Hobby makers and small workshops engrave and cut wood, leather, card and acrylic at home. They need an open-frame benchtop diode laser engraver that one person can carry to a table and back to a shelf. The work lies on the user's own table. The machine has to find the height of the work itself, and the user must also be able to set the height by hand. Users place work by measure, with no loose ruler. Jobs run for hours, indoors, among smoke and fine dust. Eye protection is supplied separately.

Jobs arrive by USB-B cable, memory card or Wi-Fi. The mains adapter and the air pump already exist.

| Need | Target or limit |
|---|---|
| Number a year | 3,000 |
| Working field | 450 x 450 mm |
| Optical power | 10 W |
| Speed, both directions of the field | 167 mm/s |
| Acceleration, both directions | at least 5 m/s² |
| Height of work | 0 to 50 mm above the table |
| Engraved line | no wider than 0.1 mm |
| Footprint, at every position in use | within 820 x 820 mm |
| Overall height | within 300 mm |
| Mass without adapter and pump | no more than 7.5 kg |
| Supply | 24 V DC, 4 A, through a 5.5 x 2.1 mm plug |
| Air to the cut | 0.3 bar, through a 4 mm tube |
| Emergency stop | one stroke cuts beam and motors; takes a 100 N blow |
| Room temperature | 10 to 35 °C |

---

## What the field asks

Each end of the 450 mm field needs 1.5 mm for a home switch and its pull-off, so both axes travel 453 mm. I allow 0.9 kg for the head with its laser and 1.4 kg for the beam with its carriages. At 5 m/s², X needs 0.9 x 5 = 4.5 N and Y needs 2.3 x 5 = 11.5 N, plus 2 to 3 N of rolling drag. Reaching full speed takes 167² / (2 x 5000) = 2.8 mm.

## Choices that set the layout

| Question | Taken | Alternative | Why it loses |
|---|---|---|---|
| What moves front to rear | the beam, over fixed work | a travelling bed | 450 of bed plus 453 of travel is 903 mm deep; the limit is 820 |
| Track for the beam | 20 x 20 aluminium profile with V edges | 10 mm steel rods, held at their ends | 14.5 N at mid-span sags a rod 0.61 mm and the profile 0.12 mm |
| Y drive | one motor, a belt on each side | a belt on one side only | with the head at the far end, the carriages take a 4.5 N m yaw moment on wheels 54 mm apart |
| | | two motors | a step lost on one side skews the beam |
| Beam | 20 x 40, upright | 20 x 20 | wheel rows 40.5 instead of 60.5 mm apart: 0.05 mm of shift in the upper row moves the spot 0.14 instead of 0.10 mm |
| Light | two 6 W diodes, merged | one diode | it stops at 6 W |

The profile is frame and track at once. The frame is 630 x 630 mm, with its top at 120 mm. It has no floor, so work lies on the table. Scales engraved in the left and right rails, front bar and beam let the user place work by measure.

## Belts out of the dust

Each rail has a closed top. The upper belt run lies inside it, and the lower run lies in the slot underneath. The X belt lies in the beam the same way, with its closed face to the front.

Both ends of a belt leave through one slot in the carriage's or head's plate and are crimped in a ferrule. Taken straight to that plate, the belt would slope by 7.25 mm. At 110 mm from the idler that adds √(110² + 7.25²) − 110 = 0.24 mm, and the error changes along the travel. A moulded guide therefore reaches into the slot and keeps the run parallel, so one turn always moves 40 mm.

## Both ends of the beam in step

The Y motor sits behind the middle of the rear bar and turns two 6 mm rods. Each rod carries half the belt force: 19.5 N x 6.37 mm = 124 N mm. Over 249 mm this twists it by 0.02 mm at the belt, so the two sides stay in step within that.

| Axis | Needed | Motor, holding torque | Force at half torque |
|---|---|---|---|
| Y | 14.5 N | NEMA 17, 0.5 N m | 0.25 / 0.00637 = 39 N |
| X | 6.5 N | NEMA 17, 0.26 N m | 0.13 / 0.00637 = 20 N |
| Z | 3.4 N of weight, plus friction | NEMA 14, 0.1 N m | 157 N ideal, about 55 N after screw friction |

Full speed is only 250 rpm. The X motor travels with the beam, so it is the 210 g one rather than the 375 g one that drives Y. Each carriage has four acetal V wheels; one row stands on eccentrics that take up the play. A knob and screw move the X idler by 5.7 mm. The Y idlers slide in slotted forks.

## Finding the surface

A 6 mm screw of 2 mm lead, between two 5 mm rods, moves the laser by 63 mm. With no friction at all, 3.4 N would turn the screw back with only 3.4 x 2 / 2π = 1.1 N mm, so I rely on thread friction and motor detent and fit no brake. A handwheel on the motor's rear shaft sets height by hand.

A sprung pin beside the laser works a microswitch. The focus lies 6 mm below its tip and 11.5 mm below the nozzle.

## Ten watts in one spot

Two diodes in series take 8.6 V x 3 A = 25.8 W, of which about 16 W is heat. A polarising cube merges the beams; a prism, set in its glue with both diodes lit, brings the two spots together. A fan blows through 17 fins with 17 x 2 x 36.5 x 18 mm = 223 cm² of face; the driver shuts off at 67 °C.

The lenses take their share of the 10 W. Bare glass, at 4 % for each of ten faces in one beam and twelve in the other, would pass only 6 x 0.96¹⁰ + 6 x 0.96¹² = 7.7 W of the most that both diodes give. All the optics are therefore coated for 450 nm, to 0.5 % a face, and pass up to 6 x 0.995¹⁰ + 6 x 0.995¹² = 11.4 W. On each laser the current is raised above 3 A, within the diodes' limit of 3.5 A, until 10 W is measured under the nozzle.

At 3.5 A the laser takes about 35 W. Less 10 W of light and 1.5 W for the fan, 23.5 W heats the fins, the driver's loss included. I estimate that fins 30.5 mm high, with 187 cm², rise by 23 K at 16 W. Here that would be 23 x 23.5 / 16 = 34 K, or 69 °C in a 35 °C room: past the cut-off. At 36.5 mm the cooler tips lower the use of the face from 82 to 76 %, which leaves 34 x (187 x 0.82) / (223 x 0.76) = 31 K, or 66 °C. If only the coats' 5 % is lost, about 3.1 A and 20 W of heat are enough: 26 K, or 61 °C.

The cut-off reads the driver's thermistor. If the driver's 3.4 W all cross its thermal pad, the board is 3.4 x 0.00075 / (3 x 0.00015) = 6 K warmer than the fins. That is up to 72 °C, so a faster fan of the same size must take this one's place before release. It must then be measured over hours at full power in a 35 °C room.

The nozzle unscrews by hand with the protective window, which smoke will dirty. A throttle valve takes the 4 mm air tube.

## Box and leads

The supply passes the stop button, an interlock socket and a key switch in series, so each of them cuts the motors and the laser. With a plain power button a child could start the beam, and IEC 60825-1 asks for both key and interlock on a Class 4 laser. They are in the box's right end, clear of a hand that hits the stop. The key comes out only when it is off. A bridge plug, packed with the machine, closes the socket where no enclosure is wired to it. After any cut the controller waits for a new start. The standard also asks for an emission warning and a beam stop or attenuator; neither is in the model yet, and both must be added. The jack, USB and card openings are in the box's left end; the antenna is outside the steel. A chain outside the left rail and another behind the beam carry the air tube and the leads that move. Free loops at the head take up the Z travel.

## Pieces at 3,000 a year

| Pieces | Material | Process and what it asks |
|---|---|---|
| Rails, bars, legs, beam | 6063-T6 | extruded, sawn, drilled or tapped; constant section |
| Carriage and head plates, optics lid, laser cover | 5052-H32, 3 and 1 mm | laser cut, some bent; no press tools |
| Brackets, forks, box, tensioner housing and yoke | DC01, 1 to 3 mm | laser cut, bent; coated or blackened |
| Z plates, handwheel | 6061-T6 | milled |
| Z slider, heat sink | 6063-T6 | extruded, then milled for bores and seats |
| Fin comb | 6063-T6 | skived; 0.6 mm fins |
| Couplings, lens tube, nozzle, air nipple | 6061-T6 | turned |
| Diode holders | copper | turned |
| Drive rods | hardened shaft steel, chromed | cut, flats milled |
| Belt guides, knob | PA6-GF30 | moulded; draft |
| Beam shield | red PC | moulded; draft |
| Front panel; foot pads | acrylic; rubber | laser cut; die cut |
| Probe pin, spring | stainless 304 | headed and grooved; coiled |
| Boards | FR4 | etched, placed |

Motors, belts, pulleys, wheels, bearings, chains, switches, fans and optics are bought.

## Order of assembly and service

The head, with its Z slide, goes onto the beam before the carriages close its ends. The X drive follows. The rails then slide through the carriages, and the bars are screwed between them. Legs, front panel, Y drive, box, chains and leads follow. Last come the eccentrics, homing, the setting of the laser's current and a test cut, whose result is stored as the probe's offset. The laser comes off the slider with two screws, reached from behind through holes in the head.

## Check against the brief

| Target | Verdict |
|---|---|
| 450 x 450 field | met: 453 mm of travel each way |
| 10 W | to be tested: up to 11.4 W by calculation at 3.5 A, before what the cube loses inside, the prism at its mirror face and the diodes when hot |
| 167 mm/s, 5 m/s² | met by calculation, at least 2.6 times the force needed; full speed is missed within 3 mm of the field's edge |
| Work 0 to 50 mm high | met: focus reaches 55.5 mm; the fixed foot of the Z slide is at 60 mm |
| 0.1 mm line | to be tested: 0.07 mm estimated |
| 820 x 820 | met: 738 wide, about 737 deep with the Y chain at the rear |
| 300 high | met: 240 to the top of the handwheel |
| 7.5 kg | to be tested: 6.5 kg estimated |
| 24 V, 4 A | to be tested: the laser with its driver and fan takes 30 of 96 W, about 35 at 3.5 A |
| Air | to be tested |
| Stop | circuit met; blow to be tested |
| 10 to 35 °C, hours of running | not yet met: 61 to 66 °C estimated at the fins in a 35 °C room, and up to 6 K more at the driver, which cuts off at 67 °C; a faster fan is needed, then a test |
| 3,000 a year | not shown: the processes suit it, but machine hours and cost must be worked out |

These weak spots remain:
- Within about 3 mm of the field's edge the head is still gaining speed. The buyer must say whether that will do; if not, the travel must grow.
- The motors run without encoders, so a lost step goes unseen until homing.
- On the axes, bearing shields and the linear bushes' end seals are the only seals. Their life in smoke and dust is to be tested.
- At the front stop, the shield's screw heads pass the front bar by 1.4 mm.
- The X chain passes 1.5 mm over the rear bar on its links' own stops. Its sag under the leads must be worked out, and a support added if it reaches the bar.
- The beam is open. The shield does not replace goggles or an enclosure; the buyer must confirm that the eye protection suits 10 W at 450 nm.

design.py (build123d, millimetres) builds the pieces and their assembly, and ends with product, the parts list, where each made piece names the folder of its shop programs. Its other words: bodies: what moves as one, the first standing still; joins: how the copies of a body hold; joints: a tree, each at 0 in the pose drawn; stops: copies that meet at the end of a range; loops: pins that close a linkage; couples: gears, screws, belts and cables; followers: pushed along until they touch; springs: their two ends; cables: drawn only; order: each copy with the way it comes from, and how far; show: about six seconds of the product at work; bends: pressed aside as the other moves; yearly: how many are made in a year; spec: the ratings, loads, sizes and flows of such a product; drives: what moves each axis; tools: tool points with their payload. Part 1 of 4:

FILE: design.py
"""Open-frame 10 W diode laser engraver: belt-driven Y and X on V wheels, screw-driven Z with a touch probe."""

import math
from collections import defaultdict, namedtuple
from contextlib import contextmanager
from functools import cache

from build123d import *


X, Y, Z = Vector(1, 0, 0), Vector(0, 1, 0), Vector(0, 0, 1)
PITCH = {1.6: 0.35, 2: 0.4, 2.5: 0.45, 3: 0.5, 4: 0.7, 5: 0.8, 8: 1.25}  # ISO metric coarse

# A hole enters at "at" from the side "way". Kinds: cut (by laser), drill, tap and ream go through;
# blind drill, blind tap, blind ream, core tap (in a profile's core), flat (counterbore), seat (a milled fit) and bored end at their depth. lead: its chamfer.
Bore = namedtuple("Bore", "kind d at way depth lead")
LEAD_IN = 0.3


def bores(kind, d, way, depth, *points, lead=0):
    return [Bore(kind, d, Vector(p), way, depth, lead) for p in points]


def square(pitch):
    return [(u * pitch / 2, v * pitch / 2) for u in (-1, 1) for v in (-1, 1)]


# ---------------------------------------------------------------- travel and pose
FIELD, OVERRUN = 450, 1.5  # beyond each end of the field lies the room for a home switch and its pull-off
TRAVEL = FIELD + 2 * OVERRUN
GANTRY_Y, Y_HOME = 380, 97
HEAD_X, X_HOME = -35, -TRAVEL / 2
Z_DOWN, Z_UP = 37.5, 25.5  # at the lower stop the table has pushed the probe in by 1.5

# ---------------------------------------------------------------- 20-series V-slot profile, slot 6
CELL, CORE_D, CORNER_R = 20, 4.2, 1
SLOT_MOUTH, SLOT_OPEN, SLOT_LIP, SLOT_WIDE, SLOT_DEEP, SLOT_FLOOR = 9.4, 6.2, 1.8, 11, 6.1, 5.7
SKIN, LINE_AT, LINE_DEEP = 1.5, 7, 0.25  # the closed face and its two fine lines
WEB_VOID = 5.4  # width of the hollow between two cells, at the wall
FLOOR = CELL / 2 - SLOT_DEEP  # slot floor from the core's middle
TICK_PITCH, TICK_DEEP, TICK_FROM, TICK_LONG = 1, 0.15, 6.4, {10: 4, 5: 3, 1: 2}
RAIL_SCALE, BAR_SCALE, BEAM_SCALE = (20, 560), (-294, 580), (-300, 570)  # zero and length

# ---------------------------------------------------------------- frame
WIDTH, DEPTH, HEIGHT, PAD_T = 630, 630, 120, 1
RAIL_X, RAIL_Z = WIDTH / 2 - CELL / 2, HEIGHT - CELL / 2
BAR_L, LOW_BAR_L, LEG_L = WIDTH - 2 * CELL, WIDTH - 4 * CELL, HEIGHT - CELL - PAD_T
LOW_Z = PAD_T + CELL / 2
RAIL_SCREW_Y = (CELL / 2, DEPTH - 1.5 * CELL, DEPTH - CELL / 2)
END_TAP = 12.5
MOTOR_SCREW_X, SUPPORT_SCREW_X = 37, (268, 279)
CONNECTOR_ARM, CONNECTOR_SCREW = 24, 14  # inner corner connector
PANEL_X, PANEL_T = -69.5, 3
PANEL_SCREWS = [(-60, RAIL_Z), (123, RAIL_Z), (275, RAIL_Z), (-60, LOW_Z), (123, LOW_Z), (RAIL_X, 20)]


def rail_holes(side):
    return [h for y in RAIL_SCREW_Y for h in bores("flat", 9, side * X, SLOT_DEEP, (side * CELL / 2, y, 0)) + bores("drill", 5.5, side * X, 2 * FLOOR, (side * FLOOR, y, 0))]


def end_taps(length, cells):
    return [h for s in (-1, 1) for h in bores("core tap", 5, s * X, END_TAP, *[(s * length / 2, y, 0) for y in cells])]


FRONT_BAR_HOLES, LOW_BAR_HOLES = end_taps(BAR_L, [0]), end_taps(LOW_BAR_L, [0])
REAR_BAR_HOLES = (end_taps(BAR_L, [-CELL / 2, CELL / 2])
                  + bores("flat", 7.5, -Y, SLOT_DEEP, *[(s * MOTOR_SCREW_X, -CELL, 0) for s in (-1, 1)])
                  + bores("drill", 4.5, -Y, CELL + 2 * FLOOR, *[(s * MOTOR_SCREW_X, SLOT_DEEP - CELL, 0) for s in (-1, 1)])
                  + bores("drill", 3.4, -Y, CELL + 2 * FLOOR, *[(s * x, SLOT_DEEP - CELL, 0) for s in (-1, 1) for x in SUPPORT_SCREW_X]))
LEG_HOLES = bores("flat", 9, X, SLOT_DEEP, (CELL, 0, CELL / 2)) + bores("drill", 5.5, X, CELL + 2 * FLOOR, (CELL - SLOT_DEEP, 0, CELL / 2))

# ---------------------------------------------------------------- GT2 belts and 20-tooth pulleys
BELT_W, BELT_PITCH, BELT_BACK, BELT_LAND, BELT_TOOTH, TEETH = 6, 2, 0.38, 0.26, 0.7, 20
PITCH_R = TEETH * BELT_PITCH / (2 * math.pi)
PULLEY_D, PULLEY_HUB, PULLEY_FACE, FLANGE_T = 16, 7, 7, 1
PULLEY_MID = PULLEY_HUB + FLANGE_T + PULLEY_FACE / 2
IDLER_D, IDLER_W = 18, 9
BELT_SLOT, FERRULE, BELT_TAIL = (3, 7), (4.4, 9, 5), 6  # both ends of a belt go through one slot of their carriage, and a ferrule is crimped on behind it
BELT_PAIR = 2 * (BELT_BACK + BELT_LAND) + BELT_TOOTH  # the two ends, teeth in teeth

# ---------------------------------------------------------------- motors: NEMA 17 and NEMA 14 faces
Motor = namedtuple("Motor", "side length holes front rear corner through")
Y_MOTOR = Motor(42.3, 48, 31, 17, 17, 4.5, False)
X_MOTOR = Motor(42.3, 34, 31, 24, 0, 4.5, False)
Z_MOTOR = Motor(35, 26, 26, 16.5, 18, 2.5, True)
PILOT_D, PILOT_H, SHAFT_D, FLAT = 22, 2, 5, 0.5

# ---------------------------------------------------------------- Y drive
ROD_Y, ROD_D, ROD_FROM, ROD_L, ROD_FLATS = DEPTH + 23, 6, 42, 272.5, ((2, 10), (251, 259))
COUPLING_X = 29
Coupling = namedtuple("Coupling", "d length bore_a bore_b screw_at")
Y_COUPLING, Z_COUPLING = Coupling(14, 25, SHAFT_D, ROD_D, 6), Coupling(11, 18, SHAFT_D, 4, 4.5)
FIT = 0.02  # play of a bore that slips over a bought shaft
BEARING_PRESS = 0.012  # interference of a ball bearing's seat (N7)
CLINCH = {3: (4.2, 6.3, 1.5), 4: (5.4, 7.9, 2)}  # clinch nuts, for threads in thin sheet: hole, across, high
COUPLING_EDGE, SEAT_EDGE = 0.4, 0.3
STEEL_T, STEEL_R = 2, 1.5  # bent brackets
HAT_X, HAT_DEEP, HAT_H, HAT_FOOT = (-26.5, Y_MOTOR.length / 2), 47.7, 42, 44
HAT_HOLES = (bores("cut", CLINCH[4][0], Y, STEEL_T, *[(s * MOTOR_SCREW_X, STEEL_T, 0) for s in (-1, 1)])
             + bores("drill", 3.4, X, STEEL_T, *[(HAT_X[1] + STEEL_T, ROD_Y - DEPTH + u, v) for u, v in square(Y_MOTOR.holes)]))
SUPPORT_T, SUPPORT_R, SUPPORT_X, SUPPORT_FROM, SUPPORT_EAR = 3, 2, 292, 262, 22
F686 = (6, 13, 5)


def support_holes(side):
    return (bores("cut", CLINCH[3][0], Y, SUPPORT_T, *[(side * (x - SUPPORT_X), SUPPORT_T, 0) for x in SUPPORT_SCREW_X])
            + bores("cut", 4.5, Y, SUPPORT_T, (side * (RAIL_X - CELL - SUPPORT_X), SUPPORT_T, -SUPPORT_EAR))
            + bores("ream", F686[1] - BEARING_PRESS, side * X, SUPPORT_T, (0, ROD_Y - DEPTH, 0), lead=LEAD_IN))


IDLER_Y, FORK_L, FORK_TAB, FORK_SLOT, FORK_SCREW_Z = -13, 21, 36, 3.5, (-18, -29)
FORK_W, FORK_WAYS = 20.2, ((4.4, 7.6), (-8.4, -4.4))  # over the cheeks; inside, 0.2 wider than the idler and its spacers, for the powder coat; the windows for the belt's two runs
FORK_HOLES = bores("cut", 4.5, Y, STEEL_T, *[(0, 0, z) for z in FORK_SCREW_Z])

# ---------------------------------------------------------------- V wheels and carriages
WHEEL_D, WHEEL_W, WHEEL_RIM, WHEEL_RIB_D, SHIM_T = 24, 10.2, 6, 14, 1
B625, B684 = (5, 16, 5), (4, 9, 4)
WHEEL_PRELOAD = 0.05  # the eccentrics squeeze each tyre into its slot
WHEEL_OFF = CELL / 2 + WHEEL_D / 2 - (SLOT_MOUTH - WHEEL_RIM) / 2 - WHEEL_PRELOAD  # axle from the core's middle
PLATE_T, PLATE_R, PLATE_GAP = 3, 3, 14  # each plate's inner face from the wheels' middle
BELT_LIFT = PLATE_GAP - PITCH_R - BELT_BACK  # a moulded guide on the plate keeps the belt's run straight
BELT_FOOT, BELT_POST, BELT_RIB, BELT_TURN, BELT_DRAFT = (30, 11, 2), (2, 4.5, 5.6), (12, 2), 1.5, 1  # post: from, to, width; rib: to, width
BELT_PIN_D, BELT_PIN_X, BELT_PIN_PRESS = 3, 9, 0.08
SPACER_D, SPACER_BORE, SPACER_L = 8, 5.1, PLATE_GAP - B625[2] - SHIM_T / 2
ECCENTRIC, ECCENTRIC_AF, ECCENTRIC_NOSE, SPIGOT_D, SPIGOT_L = 0.5, 10, 1, 7.1, 2.7
Y_WHEEL_Y, LOBE_R, WAIST, PLATE_END, PLATE_BLEND = 27, 11, 26, 36.5, 4
UPPER_Z, LOWER_Z = RAIL_Z + PLATE_GAP, RAIL_Z - PLATE_GAP - PLATE_T  # undersides of the two plates
TAB_REACH, BELT_TAB = DEPTH - CELL - Y_HOME - TRAVEL, (12, 44)
BEAM_Z, BEAM_FROM, BEAM_TO, BEAM_NOTCH, NOTCH_FLOOR = UPPER_Z + PLATE_T + CELL, -339, 330, 300, 3.2
BEAM_SCREW_X = (RAIL_X - WHEEL_OFF, RAIL_X + WHEEL_OFF)
BEAM_HOLES = (bores("flat", 9, Z, SLOT_DEEP, *[(-x, 0, CELL) for x in BEAM_SCREW_X])
              + bores("drill", 5.5, Z, CELL + 2 * FLOOR, *[(-x, 0, CELL - SLOT_DEEP) for x in BEAM_SCREW_X]))
X_BELT_Z = BEAM_Z + CELL / 2
X_MOTOR_X, X_IDLER_X = -367, 312
SHELF_RISE, SHELF_WEB, SHELF_END = 15, -341, -391
HEAD_W, HEAD_R, X_WHEEL_X, HEAD_TOP, HEAD_FOOT = 80, 12, 28, 40.5, -57
X_WHEEL_Z = CELL / 2 + WHEEL_OFF
X_STOP = RAIL_X - TRAVEL / 2 - HEAD_W / 2  # the carriage plates stop the head this far inside the rails

# ---------------------------------------------------------------- lever microswitch 13 x 6
SWITCH_L, SWITCH_H, SWITCH_T, SWITCH_HOLES, SWITCH_FOOT = 12.8, 6.5, 5.8, 6.5, 1.5
LEVER_AT, LEVER_L, LEVER_W, LEVER_LIFT, LEVER_TURN = (-5.4, 5.3), 10.8, 3.2, 12.5, 10.5
SWITCH_FREE, SWITCH_PRESSED = 7.8, 6.1

# ---------------------------------------------------------------- drag chains, 10 x 15 inside
LINK_P = 18
LINK_W, LINK_H, LINK_CHEEK, LINK_BAR, LINK_BAR_L, LINK_PIN, LINK_PLAY, LINK_BEND = 21, 14, 1.4, 2, 9, 4.5, 0.2, 50
END_L, END_FOOT, END_FOOT_T, END_SCREWS = 25, 9, 2.5, (13, 21)  # from the pin: the foot's two ends, and its screws
Y_CHAIN_X, Y_CHAIN_FIXED, Y_CHAIN_MOVING, Y_CHAIN_FLOOR, Y_LINKS = -334, 56, 81, 53, 41
X_CHAIN_Y, X_CHAIN_FIXED, X_CHAIN_MOVING, X_CHAIN_SHELF, X_LINKS = 34, -235, 6, 168.5, 33
X_CHAIN_FLOOR = UPPER_Z - END_FOOT_T  # the links' stops keep the lower run straight; it hangs free behind the beam, and passes over the rear bar
ARM_FROM, ARM_DROP = 43, 11  # the left carriage's rear arm is cranked down to the Y chain's end
Y_CHAIN_SHELF = UPPER_Z + PLATE_T - ARM_DROP
TONGUE_W, STOP_TAB = 13, (11, 21)  # the tongue reaches into the X chain's fixed end, which is screwed on under it
LOBE_FLAT = 7  # from the axle: the right carriage's inner rear lobe is cut back for the X chain's loop
BRACKET_TOP, BRACKET_SCREW_Z = LOWER_Z - 1.5, 72
TIE_W, TIE_LOOP, TIE_AXIS = 2.5, (14, 11), 6.5  # the harness's middle from the back of the sheet that it is tied to
HARNESS = (-297, 36.5, Y_CHAIN_FLOOR - STEEL_T + TIE_AXIS)  # where it is tied down behind the leg
CARRIAGE_TIE = (X_CHAIN_FIXED - END_L - 3.2, X_CHAIN_Y, UPPER_Z + PLATE_T + 4.2)  # between the two chains, round the tongue
HEAD_TIE, TIE_TAB = (-23, X_CHAIN_Y, 191), (17, 196)  # it rises from the X chain's end along a notched tab: the tab's width and top
Y_SWITCH = (-293.5, Y_HOME - TAB_REACH - SWITCH_PRESSED)
Y_STOP = (-RAIL_X, Y_HOME - TAB_REACH - 3.5)  # an M4 cap head
X_SWITCH = (X_STOP - SWITCH_PRESSED, 19.5)  # on the left carriage
LEG_X = WIDTH / 2 - CELL
Y_BRACKET_HOLES = (bores("cut", 4.5, Y, STEEL_T, *[(s * CELL / 2, STEEL_T, BRACKET_SCREW_Z - Y_CHAIN_FLOOR) for s in (-1, 1)])
                   + bores("cut", CLINCH[3][0], -Z, STEEL_T, *[(Y_CHAIN_X + LEG_X, Y_CHAIN_FIXED - u - CELL, -STEEL_T) for u in END_SCREWS])
                   + bores("tap", 1.6, Z, STEEL_T, *[(Y_SWITCH[0] + LEG_X + s * SWITCH_HOLES / 2, Y_SWITCH[1] - CELL, BRACKET_TOP - Y_CHAIN_FLOOR) for s in (-1, 1)])
                   + bores("cut", CLINCH[4][0], Z, STEEL_T, (Y_STOP[0] + LEG_X, Y_STOP[1] - CELL, BRACKET_TOP - Y_CHAIN_FLOOR)))
X_BRACKET_SCREW_X, X_BRACKET_SCREW_Z, X_BRACKET_X, X_BRACKET_H = (-16, -6), 177, (-21, -1), 12
X_BRACKET_HOLES = (bores("cut", 3.4, Y, STEEL_T, *[(x, STEEL_T, X_BRACKET_SCREW_Z - X_CHAIN_SHELF) for x in X_BRACKET_SCREW_X])
                   + bores("cut", CLINCH[3][0], Z, STEEL_T, *[(X_CHAIN_MOVING - u, X_CHAIN_Y - PLATE_GAP - PLATE_T, 0) for u in END_SCREWS]))


def axle_holes(side):
    """The inner wheels stand on eccentric spacers."""
    return (bores("cut", 5.2, Z, PLATE_T, *[(side * WHEEL_OFF, s * Y_WHEEL_Y, PLATE_T) for s in (-1, 1)])
            + bores("cut", SPIGOT_D + 0.2, Z, PLATE_T, *[(-side * WHEEL_OFF, s * Y_WHEEL_Y + ECCENTRIC, PLATE_T) for s in (-1, 1)]))


BEAM_SEAT_HOLES = bores("cut", 5.5, Z, PLATE_T, *[(s * WHEEL_OFF, 0, PLATE_T) for s in (-1, 1)])
RIGHT_UPPER_HOLES, RIGHT_LOWER_HOLES = axle_holes(1) + BEAM_SEAT_HOLES, axle_holes(1)
LEFT_UPPER_HOLES = (axle_holes(-1) + BEAM_SEAT_HOLES
                    + bores("cut", PILOT_D + 0.4, Z, PLATE_T, (X_MOTOR_X + RAIL_X, 0, SHELF_RISE + PLATE_T))
                    + bores("drill", 3.4, Z, PLATE_T, *[(X_MOTOR_X + RAIL_X + u, v, SHELF_RISE + PLATE_T) for u, v in square(X_MOTOR.holes)])
                    + bores("tap", 3, Z, PLATE_T, *[(Y_CHAIN_X + RAIL_X, Y_CHAIN_MOVING - u, PLATE_T - ARM_DROP) for u in END_SCREWS])
                    + bores("tap", 3, Z, PLATE_T, *[(X_CHAIN_FIXED + RAIL_X - u, X_CHAIN_Y, PLATE_T) for u in END_SCREWS])
                    + bores("tap", 1.6, Z, PLATE_T, *[(X_SWITCH[0], X_SWITCH[1] + s * SWITCH_HOLES / 2, PLATE_T) for s in (-1, 1)]))
LEFT_LOWER_HOLES = axle_holes(-1)

# ---------------------------------------------------------------- X tensioner
HOUSING_T, HOUSING_R, HOUSING_X, HOUSING_W, HOUSING_H, HOUSING_SCREW_X = 1.5, 1, (277, 341), 23.4, 21, (284, 294.5)
HOUSING_SLOT = (316, 25)  # middle and length
HOUSING_HOLES = (bores("cut", 4.5, Z, HOUSING_T, *[(x - HOUSING_X[1], 0, CELL / 2 + HOUSING_T) for x in HOUSING_SCREW_X])
                 + bores("cut", 4.4, X, HOUSING_T, (0, 0, 0)))
YOKE_X, YOKE_W, YOKE_GAP = (-9.5, 22), 19.8, IDLER_W + 0.2  # from the idler's axis; the housing's cheeks guide it, with room for their coat
YOKE_CHEEK = YOKE_GAP / 2 + STEEL_T
YOKE_HOLES = ([h for z in (YOKE_CHEEK, -YOKE_GAP / 2) for h in bores("cut", 5.2, Z, STEEL_T, (0, 0, z))]
              + bores("drill", 5, X, STEEL_T, (YOKE_X[1], 0, 0)))
WELD_NUT = (7, 3.5)  # DIN 928 M4: across flats, high
THIN_NUTS, KNOB_PLAY = {4: (7, 2), 5: (8, 2.5)}, 0.3  # ISO 4035: across flats, high
TENSION = (BEAM_NOTCH - X_IDLER_X - YOKE_X[0], HOUSING_X[1] - HOUSING_T - KNOB_PLAY - THIN_NUTS[4][1] - X_IDLER_X - YOKE_X[1])  # the yoke's travel, from the beam to the knob's nut
KNOB_D, KNOB_H, KNOB_COLLAR, KNOB_FLUTES, KNOB_DRAFT = 23, 4.5, (11, 1.5), 12, 1
KNOB_FLUTE = (2.5, 0.9, 0.6)  # radius, depth, blend
KNOB_GROOVE, KNOB_SCREW_Z = (9.2, 2.8), 1.7  # the groove's outer radius and depth keep the wall even; the moulded-in screw's head begins here
HEX_SCREW = (4, 16, 7, 2.8)  # ISO 4017 M4 x 16: across flats, and the head's height

# ---------------------------------------------------------------- Z slide; y from the lead screw
Z_SCREW_Y, Z_W, Z_PLATE_T = -30, 37, 6
Z_BACK = (-Z_SCREW_Y - PLATE_GAP - PLATE_T - Z_PLATE_T, -Z_SCREW_Y - PLATE_GAP - PLATE_T)
Z_TOP, SLIDER_Z, SLIDER_H = 188, 103.5, 33
Z_FOOT = SLIDER_Z - Z_DOWN
GUIDE_D, GUIDE_X, GUIDE_L, GUIDE_SOCKET = 5, 14, 131, 3.3
LEAD_D, LEAD, JOURNAL_D, NUT_D, NUT_L, NUT_FLANGE = 6, 2, 4, 9, 14, (11, 1.5)  # Tr6 x 2
NUT_EAR, NUT_SCREWS = (18, 5.5), (-6.8, 6.8)  # the nut's ears, screwed to the slider
Z_COUPLING_Z = 168
BUSH = (5, 10, 28)  # LM5LUU
Z_FOOT_SCREWS, Z_TOP_SCREWS = ([(s * x, sum(Z_BACK) / 2) for s in (-1, 1)] for x in (8.5, 22.5))
Z_EAR_W, Z_EAR_H, Z_EAR_DEEP, Z_EAR_R, BUTTON_SINK = 53, 4, 8, 2, 1.7  # the top plate is screwed on by an ear on each side of the motor
Z_MOUNT_X, Z_MOUNT_Z = 7.2, (98, SLIDER_Z + SLIDER_H + Z_UP + 2.75)  # the upper heads stop the slider
Z_FOOT_Y, HEAD_SINK = (-7, Z_BACK[1] + 1.5), 3.2  # the counterbore for an M3 cap head
SLIDER_W, SLIDER_Y, SLIDER_EAR = 42, (-8, 6.5), (19.5, 23.5, 12, 27)  # ear: from x, to x, to y, height
Z_SWITCH = (26, SLIDER_Z + SLIDER_EAR[3] + Z_UP + SWITCH_PRESSED)
LASER_Z, LASER_MOUNT = 85, (6, 22.5)
DOWEL_D, DOWEL_L, DOWELS = 2, 6, [(-19, 22.5), (-19, 48)]  # they square the laser on the slider
ACCESS_D, ACCESS_Z = 6.2, LASER_Z + LASER_MOUNT[1]  # a key reaches the laser's two screws from behind
Z_TOP_HOLES = (bores("seat", PILOT_D + 0.1, Z, PILOT_H + 0.2, (0, 0, Z_PLATE_T), lead=LEAD_IN) + bores("drill", 12, Z, Z_PLATE_T, (0, 0, Z_PLATE_T))
               + bores("tap", 3, Z, Z_PLATE_T, *[(u, v, Z_PLATE_T) for u, v in square(Z_MOTOR.holes)])
               + bores("flat", 6, Z, BUTTON_SINK, *[(u, v, Z_PLATE_T) for u, v in Z_TOP_SCREWS]) + bores("drill", 3.2, Z, Z_PLATE_T, *[(u, v, Z_PLATE_T) for u, v in Z_TOP_SCREWS])
               + bores("seat", GUIDE_D + FIT, -Z, GUIDE_SOCKET, *[(s * GUIDE_X, 0, 0) for s in (-1, 1)], lead=LEAD_IN))
Z_FOOT_HOLES = (bores("seat", B684[1] - BEARING_PRESS, Z, B684[2], (0, 0, Z_PLATE_T), lead=LEAD_IN) + bores("drill", 7, Z, Z_PLATE_T, (0, 0, Z_PLATE_T))
                + bores("ream", GUIDE_D + FIT, Z, Z_PLATE_T, *[(s * GUIDE_X, 0, Z_PLATE_T) for s in (-1, 1)], lead=LEAD_IN)
                + bores("drill", 3.2, Z, Z_PLATE_T, *[(u, v, Z_PLATE_T) for u, v in Z_FOOT_SCREWS]) + bores("flat", 6, -Z, HEAD_SINK, *[(u, v, 0) for u, v in Z_FOOT_SCREWS])
                + bores("tap", 3, -Y, -Z_FOOT_Y[0] - GUIDE_D / 2 + 0.6, *[(s * GUIDE_X, Z_FOOT_Y[0], Z_PLATE_T / 2) for s in (-1, 1)]))
Z_BACK_HOLES = (bores("tap", 3, Z, Z_EAR_H, *[(u, v, Z_TOP - Z_FOOT) for u, v in Z_TOP_SCREWS]) + bores("blind tap", 3, -Z, 8, *[(u, v, 0) for u, v in Z_FOOT_SCREWS])
                + bores("drill", 3.2, -Y, Z_PLATE_T, *[(s * Z_MOUNT_X, Z_BACK[0], z - Z_FOOT) for s in (-1, 1) for z in Z_MOUNT_Z])
                + bores("drill", ACCESS_D, -Y, Z_PLATE_T, *[(s * LASER_MOUNT[0], Z_BACK[0], ACCESS_Z - Z_FOOT) for s in (-1, 1)])
                + bores("flat", 6, -Y, HEAD_SINK, *[(s * Z_MOUNT_X, Z_BACK[0], Z_MOUNT_Z[0] - Z_FOOT) for s in (-1, 1)]))
SLIDER_SCREWS = [(s * LASER_MOUNT[0], SLIDER_Y[1], LASER_Z + LASER_MOUNT[1] - SLIDER_Z) for s in (-1, 1)]
SLIDER_HOLES = (bores("bored", BUSH[1] + FIT, Z, BUSH[2], *[(s * GUIDE_X, 0, SLIDER_H) for s in (-1, 1)], lead=LEAD_IN)
                + bores("seat", NUT_D + 0.1, Z, NUT_L + 0.5, (0, 0, SLIDER_H), lead=LEAD_IN) + bores("drill", 6.6, Z, SLIDER_H, *[(s * GUIDE_X, 0, SLIDER_H) for s in (-1, 0, 1)])
                + bores("blind tap", 2, Z, 5.5, *[(x, 0, SLIDER_H) for x in NUT_SCREWS])
                + bores("flat", 6, Y, HEAD_SINK, *SLIDER_SCREWS) + bores("drill", 3.2, Y, SLIDER_Y[1] - SLIDER_Y[0], *SLIDER_SCREWS)
                + bores("blind ream", DOWEL_D + FIT, -Y, DOWEL_L / 2 + 0.2, *[(x, SLIDER_Y[0], LASER_Z + z - SLIDER_Z) for x, z in DOWELS], lead=LEAD_IN))
HEAD_AXLE_HOLES = (bores("cut", 5.2, Z, PLATE_T, *[(s * X_WHEEL_X, -X_WHEEL_Z, PLATE_T) for s in (-1, 1)])
                   + bores("cut", SPIGOT_D + 0.2, Z, PLATE_T, *[(s * X_WHEEL_X + ECCENTRIC, X_WHEEL_Z, PLATE_T) for s in (-1, 1)]))
HEAD_FRONT_HOLES = (HEAD_AXLE_HOLES + bores("tap", 3, Z, PLATE_T, *[(s * Z_MOUNT_X, z - BEAM_Z, PLATE_T) for s in (-1, 1) for z in Z_MOUNT_Z])
                    + bores("cut", ACCESS_D, Z, PLATE_T, *[(s * LASER_MOUNT[0], ACCESS_Z - BEAM_Z, PLATE_T) for s in (-1, 1)])
                    + bores("tap", 1.6, Z, PLATE_T, *[(Z_SWITCH[0] + s * SWITCH_HOLES / 2, Z_SWITCH[1] - BEAM_Z, PLATE_T) for s in (-1, 1)]))
HEAD_BACK_HOLES = HEAD_AXLE_HOLES + bores("tap", 3, Z, PLATE_T, *[(x, X_BRACKET_SCREW_Z - BEAM_Z, PLATE_T) for x in X_BRACKET_SCREW_X])
HANDWHEEL_Z, HANDWHEEL_D, HANDWHEEL_T, HANDWHEEL_HUB = 224, 40, 7, (11, 9)
HANDWHEEL_LOBES, HANDWHEEL_FLUTE, HANDWHEEL_SPOKES, HANDWHEEL_SPOKE, HANDWHEEL_RIM, HANDWHEEL_WINDOW_R = 9, (7, 2.4, 3), 6, 3.6, 15, 1.6
HANDWHEEL_BORE = 14.5

# ---------------------------------------------------------------- laser module; origin under the heat sink's back face
SINK_X, SINK_DEEP, SINK_BASE, SINK_H, CHANNEL_X, SINK_FOOT = (-21, 19.5), 21, 25.5, 64, (-17, 14.5), (17, 3.5)
FINS, FIN_T, FIN_PITCH, COMB_BASE, FLUE = 17, 0.6, 1.8, 2, 3
FIN_X = [sum(CHANNEL_X) / 2 + (k - (FINS - 1) / 2) * FIN_PITCH for k in range(FINS)]
OPTIC_X, OPTIC_Y, DIODE_Z, PRISM, WAVE_T, BEAM_WAY = -5.5, -14, (7, 19), 5, 1, 4.5
POCKET_W, POCKET_Z, POCKET_R, NEST_DEEP, NEST_R = 10, (3.3, 22.8), 2, 1.2, 1
NEST_FLOOR, CUBE_PLAY, PRISM_PLAY = OPTIC_Y + PRISM / 2, 0.06, 0.1  # on each side; the prism lies on a bed of glue as thick
LID_T, LID_X, LID_Z, LID_SCREWS = 3, (-20.8, 19), (1, 67), [(-15, 13), (3, 13)]
HOLDER_D, HOLDER_L, HOLDER_BORE, DIODE_D, DIODE_FLANGE = 11, 13, 7, 9, 1.5  # 9 mm diode can
HOLDER_PLAY, DIODE_PRESS, LENS_PLAY, TUBE_PLAY = 0.04, 0.015, 0.06, 0.03
FAN_S, FAN_T, FAN_HOLES, FAN_BORE, FAN_HUB, FAN_SINK = 40, 10, 32, 37.4, 21, 4.5
LASER_FAN = (-1, 45)
COVER_T, COVER_X, COVER_Z, COVER_NOTCH, COVER_SEAM, COVER_RELIEF = 1, (-22, 29), (5, 69), 16, 0.2, 0.6
COVER_FRONT = -SINK_DEEP - LID_T - FAN_T - 2 * COVER_T
COVER_SCREWS, DRIVER_POSTS = [(-12, 54.5), (-10.5, 22.5)], [(-18.8, 44.5), (-18.8, 13)]
SHIELD_SCREWS, SHIELD_HEAD_H = [(-16, 7), (14, 7)], 1.6  # their low heads stay clear of the front bar
DRIVER_T, DRIVER_LIFT, DRIVER_Y, DRIVER_Z, DRIVER_POST = 1, 0.5, (-33, -15), (5.5, 61), 7
THERMAL_PAD, THERMAL_PAD_T = (6, 25), 0.75  # between the driver's posts, which squeeze it down to their spacers
PROBE_AT, PROBE_D, PROBE_TIP, PROBE_HEAD, PROBE_POINT, PROBE_TRAVEL = (24, -4), 3, -49, (6.5, 2), (0.6, 1.5), SWITCH_FREE - SWITCH_PRESSED
LUG_X, LUG_Y, LUG_Z, SPRING_POCKET = 27.7, -7.6, (9, 27), (4.6, 9)
CLIP_D, CLIP_T = 2.3, 0.6  # DIN 6799
SPRING_D, SPRING_WIRE, SPRING_L, SPRING_FREE, SPRING_COILS = 4.2, 0.3, SPRING_POCKET[1] + PROBE_TRAVEL, 14, 9
PROBE_SWITCH = (-7.4, LUG_Z[1] + PROBE_HEAD[1] + SWITCH_FREE)
TUBE_D, TUBE_L, TUBE_SPIGOT, TUBE_BORE, AIR_Z, AIR_FLAT = 15, 34, (11, 2), 5, -25, 7  # the spigot's diameter and top
# Each collimator gives a beam of 1.4; the expander (f -10) widens it to 3.2 at the focus lens (f 15). Each lens lies on its own ledge.
# The narrowest place, 0.07 across, is 55 under the heat sink (the paraxial focus 57.5): 11.5 under the nozzle and 6 under the probe's tip.
# The lenses' tolerances move it by 1 at most; a test cut finds that for each head, and the controller keeps it as the probe's offset.
Lens = namedtuple("Lens", "d f thick z")  # thick: at its middle; z: its flat face
GLASS = 1.525  # refractive index at 450 nm
COLLIMATOR, EXPANDER, FOCUS_LENS = Lens(HOLDER_BORE, 8, 3, 4.5), Lens(8, -10, 1.1, -2), Lens(7, 15, 2.3, -17)
WINDOW_D, WINDOW_T, WINDOW_Z, WINDOW_RING, RING_SQUEEZE = 6, 1, -19.5, (4, 1), 0.2  # its top; an O-ring presses it on the tube's shoulder
NOZZLE_BAND, NOZZLE_L, NOZZLE_TIP, NOZZLE_THREAD, NOZZLE_BORE = (15, 4.5), 9.5, 5, (8, 6), (4, 2)  # the band is knurled
NOZZLE_PITCH, NOZZLE_RIM, NOZZLE_CONE, NOZZLE_RELIEF, NIPPLE_RELIEF = 0.75, 13, -5.5, (3.5, 1.2), (2.15, 1)
NOZZLE_NECK, NOZZLE_CUP = (5.6, 11.5), (7, 14.1)  # diameter and top: the air goes round the neck and in; the cup carries the window
CUP_FLOOR = WINDOW_Z + TUBE_L - WINDOW_T - WINDOW_RING[1] + RING_SQUEEZE
NIPPLE_AF, NIPPLE_L, NIPPLE_STUD, NIPPLE_PITCH, NIPPLE_BORE = 8, 11, 3.3, 0.5, 2.5  # an M5 air port; its stud is M5 x 0.5, for the thin wall of the tube, and ends in that wall, so that the nozzle's cup passes it
VALVE_D, VALVE_L, VALVE_SOCKET = 9.5, 19.5, (8.7, 24)
SHIELD_X, SHIELD_Z, SHIELD_TAB, SHIELD_DEEP, SHIELD_T, SHIELD_DRAFT, SHIELD_BOSS = (-21.5, 18), (-41, -0.5), (-19.8, 17.8, 15), 30, 1.5, 1, (7.4, 4)
SHIELD_LEAN = 3  # of the edges, along which the mould's halves shut on each other
SINK_HOLES = (bores("seat", HOLDER_D, X, HOLDER_L, *[(SINK_X[1], OPTIC_Y, z) for z in DIODE_Z], lead=LEAD_IN)
              + bores("blind drill", BEAM_WAY, X, SINK_X[1] - OPTIC_X - POCKET_W / 2 + 0.2, *[(SINK_X[1], OPTIC_Y, z) for z in DIODE_Z])
              + bores("tap", 2.5, X, SINK_X[1] - CHANNEL_X[1], (SINK_X[1], *DRIVER_POSTS[0])) + bores("blind tap", 2.5, X, 5.3, (SINK_X[1], *DRIVER_POSTS[1]))
              + bores("blind tap", 1.6, X, 3, *[(SINK_X[1], PROBE_SWITCH[0] + s * SWITCH_HOLES / 2, PROBE_SWITCH[1]) for s in (-1, 1)])
              + bores("blind tap", 2.5, -X, 4.8, (SINK_X[0], *COVER_SCREWS[1])) + bores("tap", 2.5, -X, CHANNEL_X[0] - SINK_X[0], (SINK_X[0], *COVER_SCREWS[0]))
              + bores("tap", 3, Y, -OPTIC_Y - TUBE_SPIGOT[0] / 2 + 0.3, (OPTIC_X, 0, (TUBE_SPIGOT[1] - SINK_FOOT[1]) / 2))
              + bores("blind tap", 2.5, -Y, 5.8, *[(x, -SINK_DEEP, z) for x, z in LID_SCREWS])
              + bores("blind tap", 3, Y, 5.6, *[(s * LASER_MOUNT[0], 0, LASER_MOUNT[1]) for s in (-1, 1)])
              + bores("blind ream", DOWEL_D + FIT, Y, DOWEL_L / 2, *[(x, 0, z) for x, z in DOWELS], lead=LEAD_IN)
              + bores("seat", TUBE_SPIGOT[0], -Z, SINK_FOOT[1] + TUBE_SPIGOT[1] + 0.2, (OPTIC_X, OPTIC_Y, -SINK_FOOT[1]), lead=LEAD_IN)
              + bores("blind drill", BEAM_WAY, -Z, SINK_FOOT[1] + POCKET_Z[0] + 0.2, (OPTIC_X, OPTIC_Y, -SINK_FOOT[1]))
              + bores("flat", SPRING_POCKET[0], -Z, SPRING_POCKET[1], (*PROBE_AT, LUG_Z[0])) + bores("ream", PROBE_D + 0.05, -Z, LUG_Z[1] - LUG_Z[0], (*PROBE_AT, LUG_Z[0])))
LID_HOLES = (bores("cut", 2.8, Z, LID_T, *[(x, z, LID_T) for x, z in LID_SCREWS])
             + bores("tap", 3, Z, LID_T, *[(LASER_FAN[0] + u, LASER_FAN[1] + v, LID_T) for u, v in square(FAN_HOLES)]))
COVER_HOLES = (bores("cut", 2.8, -X, COVER_T, *[(COVER_X[0], y, z) for y, z in COVER_SCREWS]) + bores("cut", 2.8, X, COVER_T, *[(COVER_X[1], y, z) for y, z in DRIVER_POSTS])
               + bores("drill", 3.3, -Y, COVER_T, *[(x, COVER_FRONT, z) for x, z in SHIELD_SCREWS]))
VENT_Y, VENT_W, VENT_L, VENT_WING = [-4.6 - 5 * k for k in range(5)], 2.4, 15, ((12.5, 0), (16.5, 0), (21.5, 2))  # the wings run out from the cover's middle
GRILLE_STEPS, GRILLE_W = (4.2, 8.4, 12.6, 16.8), 1.9
LEAD_ENTRY, LEAD_HOLE = (sum(COVER_X) / 2, sum(VENT_Y[:2]) / 2), (14, 7)  # it takes the place of the two rear slots of the middle column
LEAD_TIE_X, LEAD_TIE_LOOP = -10.5, (3.4, 4.4)  # the lead is tied to the bar between the two rear slots of the left column
DRIVER_PLUG_Z, DRIVER_PLUG = 54, (23.3, 2)  # how far out its contacts lie, and their pitch
DRIVER_PADS = {"diodes": (-25.6, 9), "probe": (-28.3, 9), "fan": (-31, 9)}  # two solder holes each, ahead of the heat sink and under the fan
PAD_PITCH = 2.6

# ---------------------------------------------------------------- control box; origin at its lower left rear corner
BOX_X, BOX_Z, BOX_L, BOX_H, BOX_DEEP, BOX_BEVEL, BOX_T, BACK_T = -285, 10, 215, 109, 35, 9, 1, 1.5
BOX_LIP, BOX_LIP_Z = 19, (25, 70)
LOUVRES, LOUVRE_PITCH, LOUVRE_W, LOUVRE_ENDS, BOX_SEAM = 6, 4.1, 1.5, (3.4, 10.4), 0.2  # in the bevel of each end, parallel to its mitre; their ends are measured down the slope
SCREEN_SLOT = ((40.5, -16.5), 11, 2.6)  # for the lead of a screen that is sold apart: middle, length, width
BOX_SCREWS = [(x, z) for x in (14, BOX_L - 14) for z in (32, 63)]
BACK_SCREWS = [(-RAIL_X - BOX_X, 6), (-RAIL_X - BOX_X, 51), (35, RAIL_Z - BOX_Z), (110, RAIL_Z - BOX_Z)]
STOP_X, BUTTON_Y, BUTTON_HOLE = 185, -15, 16.2
SIDE_Y, KEY_Z, INTERLOCK_Z = -18, 34, 64  # in the right end, clear of a hand that hits the stop button
INTERLOCK_PINS = (3, 15)  # each from the socket's middle; how far in they end
STUD_D, STUD_L, STUD_X = 6, 5, (STOP_X - 10, STOP_X + 10)  # two studs of the back plate carry the top when the stop button is hit
BOARD_L, BOARD_H, BOARD_T, BOARD_AT, BOARD_LIFT = 125, 76, 1.6, (1.6, 9), 5
BOARD_SCREWS = [(x, y) for x in (5, BOARD_L - 7) for y in (4.5, BOARD_H - 4.5)]
BOARD_Y = BOX_T + BOARD_LIFT - BOX_DEEP
BOARD_POSTS = [(BOARD_AT[0] + BOARD_L - x, BOARD_AT[1] + y) for x, y in BOARD_SCREWS]
PORTS = {"jack": (23, 6.3, 10, 10), "usb": (39, 5.6, 13, 12), "card": (59, 1.2, 13, 2.4)}  # height, lift off the board, length and width of its window
PLUGS = {"X motor": (76, 61, -90), "Z motor": (90.5, 61, -90), "Y motor": (105, 61, -90), "X switch": (70, 15, 90), "Y switch": (79.5, 15, 90), "Z switch": (89, 15, 90),
         "laser": (102.5, 15, 90), "stop": (1, 62, 180), "power": (1, 52.5, 180), "flame": (1, 14.5, 180), "fan": (57, 15, 90)}  # mouth and heading of each socket
PLUG_LIFT = 3.5
BOX_FAN, GROMMET_AT, GROMMET_HOLE, FLAME_AT, FLAME_HOLE = (73, 47), (34, 50), 20, (160, 50), 8
ANTENNA_AT, ANTENNA, MODULE_JACK = (78, 20), (25, 12, 3), (90, 44.5, BOARD_T + 2)
BOX_HOLES = (bores("cut", CLINCH[3][0], Y, BOX_T, *[(x, -BACK_T, z) for x, z in BOX_SCREWS])
             + bores("cut", BUTTON_HOLE, Z, BOX_T, (STOP_X, BUTTON_Y, BOX_H))
             + bores("cut", BUTTON_HOLE, X, BOX_T, *[(BOX_L, SIDE_Y, z) for z in (KEY_Z, INTERLOCK_Z)]))
BACK_HOLES = (bores("cut", 4.5, Y, BACK_T, *[(x, 0, z) for x, z in BACK_SCREWS]) + bores("cut", 3.4, Y, BACK_T, *[(x, 0, z) for x, z in BOX_SCREWS])
              + bores("cut", GROMMET_HOLE, Y, BACK_T, (GROMMET_AT[0], 0, GROMMET_AT[1])) + bores("cut", FLAME_HOLE, Y, BACK_T, (FLAME_AT[0], 0, FLAME_AT[1]))
              + bores("cut", CLINCH[3][0], Y, BACK_T, *[(BOX_FAN[0] + u, 0, BOX_FAN[1] + v) for u, v in square(FAN_HOLES)]))


# ================================================================ features
CUT = Mode.SUBTRACT


def block(x, y, z, mode=Mode.ADD):
    """A box between two values on each axis."""
    with Locations((sum(x) / 2, sum(y) / 2, sum(z) / 2)):
        Box(abs(x[1] - x[0]), abs(y[1] - y[0]), abs(z[1] - z[0]), mode=mode)


def peg(d, start, way, length, mode=Mode.ADD):
    with Locations(Plane(start, z_dir=way)):
        Cylinder(d / 2, length, align=(Align.CENTER, Align.CENTER, Align.MIN), mode=mode)


def patch(u, v, r=0, mode=Mode.ADD):
    """A rectangle between two values on each axis of the sketch."""
    with Locations((sum(u) / 2, sum(v) / 2)):
        sides = abs(u[1] - u[0]), abs(v[1] - v[0])
        RectangleRounded(*sides, r, mode=mode) if r else Rectangle(*sides, mode=mode)


def outline(*points, mode=Mode.ADD):
    turn = sum(a[0] * b[1] - a[1] * b[0] for a, b in zip(points, points[1:] + points[:1]))
    Polygon(*(points if turn > 0 else points[::-1]), align=None, mode=mode)


def corners(sketch, *points):
    return [min(sketch.vertices(), key=lambda v: math.dist((v.X, v.Y), p)) for p in points]


def sharp(sketch, inside):
    """The sketch's outline corners that point inward, or outward."""
    face, found = sketch.faces()[0], []
    for v in face.outer_wire().vertices():
        around = sum(face.is_inside((v.X + 0.2 * math.cos(k * math.pi / 12 + 0.1), v.Y + 0.2 * math.sin(k * math.pi / 12 + 0.1), 0)) for k in range(24))
        if around > 13 if inside else around < 11:
            found.append(v)
    return found


def turned(*points, mode=Mode.ADD):
    """Revolves an outline of (radius, z) about z."""
    with BuildSketch(Plane.XZ) as half:
        outline(*points)
    revolve(half.sketch, Axis.Z, mode=mode)


def hexagon(af, z0, z1, mode=Mode.ADD):
    with BuildSketch(Plane.XY.offset(z0)) as section:
        RegularPolygon(af / 2, 6, major_radius=False)
    extrude(section.sketch, z1 - z0, mode=mode)


def pushed(sketch, plane, start, end, mode=Mode.ADD):
    """Extrudes a sketch, laid on the plane, between two heights above it."""
    extrude(plane.offset(start) * sketch, end - start, dir=plane.z_dir, mode=mode)


def tap_drill(d):
    return round(d - PITCH[d] + 0.01, 1) if d > 2.5 else round(d - PITCH[d], 2)


def pilot_drill(d):
    """The drill that goes before a reamer."""
    return round(d - 0.2, 1)


def drill_depth(hole):
    """How far the full diameter of the drill goes in a blind hole."""
    return hole.depth + (2 * PITCH[hole.d] if hole.kind == "blind tap" else 0.6 if hole.kind == "blind ream" else 0)


def make_holes(holes):
    tools = []
    for h in holes:
        plane = Plane(h.at, z_dir=-h.way)
        tools.append(Solid.make_cylinder(h.d / 2, h.depth, plane))
        if h.lead:
            tools.append(Solid.make_cone(h.d / 2 + h.lead, h.d / 2 - h.lead, 2 * h.lead, plane))
        if h.kind.startswith("blind"):
            r = (tap_drill(h.d) if h.kind == "blind tap" else pilot_drill(h.d) if h.kind == "blind ream" else h.d) / 2
            tools += [Solid.make_cylinder(r, drill_depth(h), plane), Solid.make_cone(r, 0, r / math.tan(math.radians(59)), plane.offset(drill_depth(h)))]
    for tool in tools:
        add(tool, mode=CUT)

def bent(t, r, *points):
    """Section of a sheet t thick whose middle runs through the points; each corner is bent to the inside radius r."""
    ways = [(Vector(b) - Vector(a)).normalized() for a, b in zip(points, points[1:])]
    left, right, bends = [], [], []
    for p, a, b in zip(points, ways[:1] + ways, ways + ways[-1:]):
        out = Z.cross(a + b) * (t / 2 / (1 + a.dot(b)))
        left.append(tuple(Vector(p) + out)[:2])
        right.append(tuple(Vector(p) - out)[:2])
        if turn := round(a.cross(b).Z, 6):
            bends += [(left[-1], r + t * (turn < 0)), (right[-1], r + t * (turn > 0))]
    with BuildSketch() as section:
        outline(*right, *left[::-1])
        for point, radius in bends:
            fillet(corners(section, point), radius)
    return section.sketch


# ================================================================ frame
@cache
def profile_section(cells, closed=None):
    """V-slot section, 20 x 20 or 20 x 40; cells: their middles; closed: the side, in degrees, that has a skin in place of slots."""
    half, knee = CELL / 2, FLOOR + (SLOT_WIDE - SLOT_FLOOR) / 2
    room = [(FLOOR, SLOT_FLOOR / 2), (knee, SLOT_WIDE / 2)]
    vee = room + [(half - SLOT_LIP, SLOT_WIDE / 2), (half - SLOT_LIP, SLOT_OPEN / 2), (half - (SLOT_MOUTH - SLOT_OPEN) / 2, SLOT_OPEN / 2), (half, SLOT_MOUTH / 2)]
    shut = room + [(half - SKIN, SLOT_WIDE / 2)]
    across = [max(abs(c[k]) for c in cells) + half for k in (0, 1)]
    with BuildSketch() as section:
        RectangleRounded(2 * across[0], 2 * across[1], CORNER_R)
        for u, v in cells:
            with Locations((u, v)):
                Circle(CORE_D / 2, mode=CUT)
            for side in (0, 90, 180, 270):
                inward = u * math.cos(math.radians(side)) + v * math.sin(math.radians(side)) < -1
                with Locations(Location((u, v, 0), side)):
                    if inward:
                        one = [room[0], (half - WEB_VOID / 2, SLOT_FLOOR / 2 + SLOT_DEEP - WEB_VOID / 2), (half - WEB_VOID / 2, half - SLOT_LIP), (half, half - SLOT_LIP)]
                    else:
                        one = shut if side == closed else vee
                    outline(*one, *[(a, -b) for a, b in one[::-1]], mode=CUT)
                    if side == closed:
                        for at in (-LINE_AT, LINE_AT):
                            outline((half, at - LINE_DEEP), (half - LINE_DEEP, at), (half, at + LINE_DEEP), mode=CUT)
    return section.sketch


ONE, TWO_WIDE, TWO_HIGH = ((0, 0),), ((-CELL / 2, 0), (CELL / 2, 0)), ((0, -CELL / 2), (0, CELL / 2))
SECTIONS = {"rail": (ONE, 0), "front bar": (ONE, 90), "rear bar": (TWO_WIDE, 90), "lower bar": (ONE,), "leg": (TWO_WIDE,), "beam": (TWO_HIGH, 180)}


def ticks(scale):
    """Place and length of each mark of a scale."""
    return [(scale[0] + mm, TICK_LONG[next(step for step in TICK_LONG if mm % step == 0)]) for mm in range(0, scale[1] + 1, TICK_PITCH)]


def engrave(scale, origin, along, up, toward):
    """V grooves that start at the line through origin and run toward one side."""
    grooves = []
    for at, length in ticks(scale):
        middle = Vector(origin) + along * at
        vee = Face(Wire.make_polygon([middle + (up + along) * TICK_DEEP + along * TICK_DEEP, middle - up * TICK_DEEP, middle + (up - along) * TICK_DEEP - along * TICK_DEEP]))
        grooves.append(Solid.extrude(vee, toward * length))
    add(grooves, mode=CUT)


def rail(side):
    with BuildPart() as part:
        pushed(profile_section(*SECTIONS["rail"]), Plane.ZX, 0, DEPTH)
        make_holes(rail_holes(side))
        engrave(RAIL_SCALE, (-side * TICK_FROM, 0, CELL / 2), Y, Z, side * X)
    return part.part


def make_left_rail():
    return rail(-1)


def make_right_rail():
    return rail(1)


def make_front_bar():
    with BuildPart() as part:
        pushed(profile_section(*SECTIONS["front bar"]), Plane.YZ, -BAR_L / 2, BAR_L / 2)
        make_holes(FRONT_BAR_HOLES)
        engrave(BAR_SCALE, (0, TICK_FROM, CELL / 2), X, Z, -Y)
    return part.part


def make_rear_bar():
    with BuildPart() as part:
        pushed(profile_section(*SECTIONS["rear bar"]), Plane.YZ, -BAR_L / 2, BAR_L / 2)
        make_holes(REAR_BAR_HOLES)
    return part.part


def make_lower_bar():
    with BuildPart() as part:
        pushed(profile_section(*SECTIONS["lower bar"]), Plane.YZ, -LOW_BAR_L / 2, LOW_BAR_L / 2)
        make_holes(LOW_BAR_HOLES)
    return part.part


def make_leg():
    with BuildPart() as part:
        pushed(profile_section(*SECTIONS["leg"]), Plane.XY, 0, LEG_L)
        make_holes(LEG_HOLES)
    return part.part


def make_beam():
    with BuildPart() as part:
        pushed(profile_section(*SECTIONS["beam"]), Plane.YZ, BEAM_FROM, BEAM_TO)
        block((BEAM_NOTCH, BEAM_TO), (-CELL, CELL), (NOTCH_FLOOR, CELL), CUT)  # the idler's yoke slides on its floor
        make_holes(BEAM_HOLES)
        engrave(BEAM_SCALE, (0, -CELL / 2, CELL / 2 + TICK_FROM), X, -Y, -Z)
    return part.part


def make_foot_pad():
    with BuildPart() as part:
        with BuildSketch():
            RectangleRounded(2 * CELL, CELL, CORNER_R)
        extrude(amount=PAD_T)
    return part.part


def make_front_panel():
    with BuildPart() as part:
        with BuildSketch():
            patch((PANEL_X, WIDTH / 2), (PAD_T, HEIGHT), 1)
            patch((RAIL_X - CELL / 2 - 0.5, WIDTH), (RAIL_Z - FORK_TAB - 0.5, 2 * HEIGHT), 2, CUT)  # round the fork
            with Locations(*PANEL_SCREWS):
                Circle(2.4, mode=CUT)
        extrude(amount=PANEL_T)
    return part.part


# ================================================================ Y drive
def make_motor_bracket():
    t, axis, start = STEEL_T, ROD_Y - DEPTH, STEEL_T + STEEL_R
    left, right, back = HAT_X[0] - t / 2, HAT_X[1] + t / 2, HAT_DEEP - t / 2
    with BuildPart() as part:
        pushed(bent(t, STEEL_R, (-HAT_FOOT, t / 2), (left, t / 2), (left, back), (right, back), (right, t / 2), (HAT_FOOT, t / 2)), Plane.XY, -HAT_H / 2, HAT_H / 2)
        for s in (-1, 1):  # the feet are as high as the bar
            block((-HAT_FOOT, HAT_FOOT), (0, start + 0.5), (s * CELL / 2, s * HAT_H), CUT)
        with BuildSketch() as way_in:  # the motor slides up into the cheeks
            with Locations((axis, 0)):
                Circle(PILOT_D / 2 + 0.15)
            patch((axis - 3.5, axis + 3.5), (-HAT_H, 0))
        pushed(way_in.sketch, Plane.YZ, -HAT_FOOT, HAT_FOOT, CUT)
        make_holes(HAT_HOLES)
    return part.part


def rod_support(side):
    t, axis, flat_end = SUPPORT_T, ROD_Y - DEPTH, -SUPPORT_T - SUPPORT_R - 1.5
    with BuildPart() as part:
        pushed(bent(t, SUPPORT_R, (side * (SUPPORT_FROM - SUPPORT_X), t / 2), (-side * t / 2, t / 2), (-side * t / 2, axis)), Plane.XY, -CELL / 2, CELL / 2)
        peg(CELL, (0, axis, 0), -side * X, t)
        with BuildSketch() as ear:  # ties the leg to the bar
            patch((side * (SUPPORT_FROM - SUPPORT_X), 0), (-SUPPORT_EAR - 8, -CELL / 2 - t), 1.5)
            patch((side * (SUPPORT_FROM - SUPPORT_X), side * flat_end), (-SUPPORT_EAR, -CELL / 2))
        pushed(ear.sketch, Plane.XZ, -t, 0)
        make_holes(support_holes(side))
    return part.part


def make_left_rod_support():
    return rod_support(-1)


def make_right_rod_support():
    return rod_support(1)


def make_idler_fork():
    t, half, cheek = STEEL_T, CELL / 2, (FORK_W - STEEL_T) / 2
    with BuildPart() as part:
        pushed(bent(t, STEEL_R, (-cheek, -FORK_L), (-cheek, -t / 2), (cheek, -t / 2), (cheek, -FORK_L)), Plane.XY, -half, half)
        fillet(part.edges().filter_by(Axis.X).group_by(Axis.Y)[0], 4)
        with BuildSketch() as tab:
            patch((-half, half), (-FORK_TAB, -half - t), 1)
            patch((t + STEEL_R + 1 - half, half - t - STEEL_R - 1), (-half - 2 * t, -half))
        pushed(tab.sketch, Plane.XZ, 0, t)
        with BuildSketch() as belt_ways:
            for way in FORK_WAYS:
                patch((-3.5, 3.5), way, 0.8)
        pushed(belt_ways.sketch, Plane.XZ, 0, t, CUT)
        with BuildSketch() as slot:  # the axle slides in it to tension the belt
            with Locations((IDLER_Y, 0)):
                SlotCenterToCenter(FORK_SLOT, 5.3)
        pushed(slot.sketch, Plane.YZ, -FORK_W, FORK_W, CUT)
        make_holes(FORK_HOLES)
    return part.part


def make_drive_rod():
    with BuildPart() as part:
        peg(ROD_D, (0, 0, 0), Z, ROD_L)
        chamfer(part.edges().filter_by(GeomType.CIRCLE), 0.5)
        for flat in ROD_FLATS:  # for the set screws
            block((ROD_D / 2 - FLAT, ROD_D), (-ROD_D, ROD_D), flat, CUT)
    return part.part


def coupling_holes(c):
    return [h for bore, z in ((c.bore_a, c.screw_at), (c.bore_b, c.length - c.screw_at)) for h in bores("tap", 3, X, c.d / 2 - bore / 4, (c.d / 2, 0, z))]


def coupling(c):
    """The smaller bore runs through; the larger one reaches the middle."""
    a, b, r, edge = (c.bore_a + FIT) / 2, (c.bore_b + FIT) / 2, c.d / 2, COUPLING_EDGE
    with BuildPart() as part:
        turned((a + edge, 0), (r - edge, 0), (r, edge), (r, c.length - edge), (r - edge, c.length), (b + edge, c.length), (b, c.length - edge), (b, c.length / 2), (a, c.length / 2), (a, edge))
        make_holes(coupling_holes(c))
    return part.part


def make_rod_coupling():
    return coupling(Y_COUPLING)


def make_screw_coupling():
    return coupling(Z_COUPLING)


# ================================================================ carriages
def carriage_outline(*tabs, lobes=(-1, 1)):
    """A lobe round each axle, on a waisted plate; tabs: further rectangles."""
    with BuildSketch() as plan:
        patch((-WAIST, WAIST), (-Y_WHEEL_Y, Y_WHEEL_Y))
        patch((-WHEEL_OFF, WHEEL_OFF), (-PLATE_END, PLATE_END))
        with Locations(*[(u * WHEEL_OFF, v * Y_WHEEL_Y) for u in lobes for v in (-1, 1)]):
            Circle(LOBE_R)
        fillet(sharp(plan, True), PLATE_BLEND)
        for tab in tabs:
            patch(*tab)
    return plan.sketch


def plate(plan, holes, belt_slot=None):
    """belt_slot: its middle, turned so that the belt runs along x; the guide's pins go in before and behind it."""
    with BuildPart() as part:
        extrude(plan, PLATE_T)
        if belt_slot:
            with BuildSketch():
                with Locations(belt_slot):
                    RectangleRounded(*BELT_SLOT, 0.4)
                    with GridLocations(2 * BELT_PIN_X, 1, 2, 1):
                        Circle(BELT_PIN_D / 2)
            extrude(amount=PLATE_T, mode=CUT)
        make_holes(holes)
    return part.part


def make_right_upper_plate():
    with BuildSketch() as plan:
        add(carriage_outline(((-X_STOP, 0), STOP_TAB, 2)))
        patch((-2 * X_STOP, -WHEEL_OFF - LOBE_FLAT), (STOP_TAB[1], 2 * Y_WHEEL_Y), 2, CUT)
    return plate(plan.sketch, RIGHT_UPPER_HOLES)


def make_right_lower_plate():
    return plate(carriage_outline(((-BELT_TAB[0], BELT_TAB[0]), (-BELT_TAB[1], BELT_TAB[1]), 2)), RIGHT_LOWER_HOLES, Rot(0, 0, 90))


def make_left_lower_plate():
    """Its long tabs work the Y switch and end the travel."""
    return plate(carriage_outline(((-4, 18), (-TAB_REACH, TAB_REACH), 1.5)), LEFT_LOWER_HOLES, Rot(0, 0, 90))


def make_left_upper_plate():
    """Bent up to a shelf for the X motor; its rear arms carry the X switch and an end of each chain."""
    t, web, end, motor, chain = PLATE_T, SHELF_WEB + RAIL_X, SHELF_END + RAIL_X, X_MOTOR_X + RAIL_X, Y_CHAIN_X + RAIL_X
    crank, tongue = (chain - LINK_W / 2 + t, chain + LINK_W / 2), (X_CHAIN_Y - TONGUE_W / 2, X_CHAIN_Y + TONGUE_W / 2)
    arms = [((crank[1] - t, X_STOP), (STOP_TAB[0], tongue[1]), 2), ((0, X_CHAIN_FIXED + RAIL_X - END_FOOT), tongue, 2), ((-WAIST, crank[1]), (0, ARM_FROM - t))]
    with BuildPart() as part:
        extrude(carriage_outline(((-WAIST, 0), (-PLATE_END, PLATE_END)), *arms, lobes=(1,)), t)
        pushed(bent(t, PLATE_R, (ARM_FROM - t, t / 2), (ARM_FROM, t / 2), (ARM_FROM + ARM_DROP, t / 2 - ARM_DROP), (Y_CHAIN_MOVING, t / 2 - ARM_DROP)), Plane.YZ, *crank)
        fillet(part.edges().filter_by(Axis.Z).group_by(Axis.Y)[-1], 2)
        pushed(bent(t, PLATE_R, (-WAIST, t / 2), (web, t / 2), (web, SHELF_RISE + t / 2), (end, SHELF_RISE + t / 2)), Plane.XZ, -PLATE_END, PLATE_END)
        fillet(part.edges().filter_by(Axis.Z).group_by(Axis.X)[0], 10)
        block((web - t / 2, web + t / 2 + PLATE_R + 0.5), (-CELL / 2 - 0.5, CELL / 2 + 0.5), (0, t + PLATE_R + 0.5), CUT)  # room for the beam's end
        with BuildSketch() as slots:
            for start in (57, 237):
                with BuildLine(mode=Mode.PRIVATE):
                    arc = CenterArc((motor - 1, 0), 29, start + 6, 54)
                SlotArc(arc, 3.2)
        pushed(slots.sketch, Plane.XY, SHELF_RISE, SHELF_RISE + t, CUT)
        make_holes(LEFT_UPPER_HOLES)
    return part.part
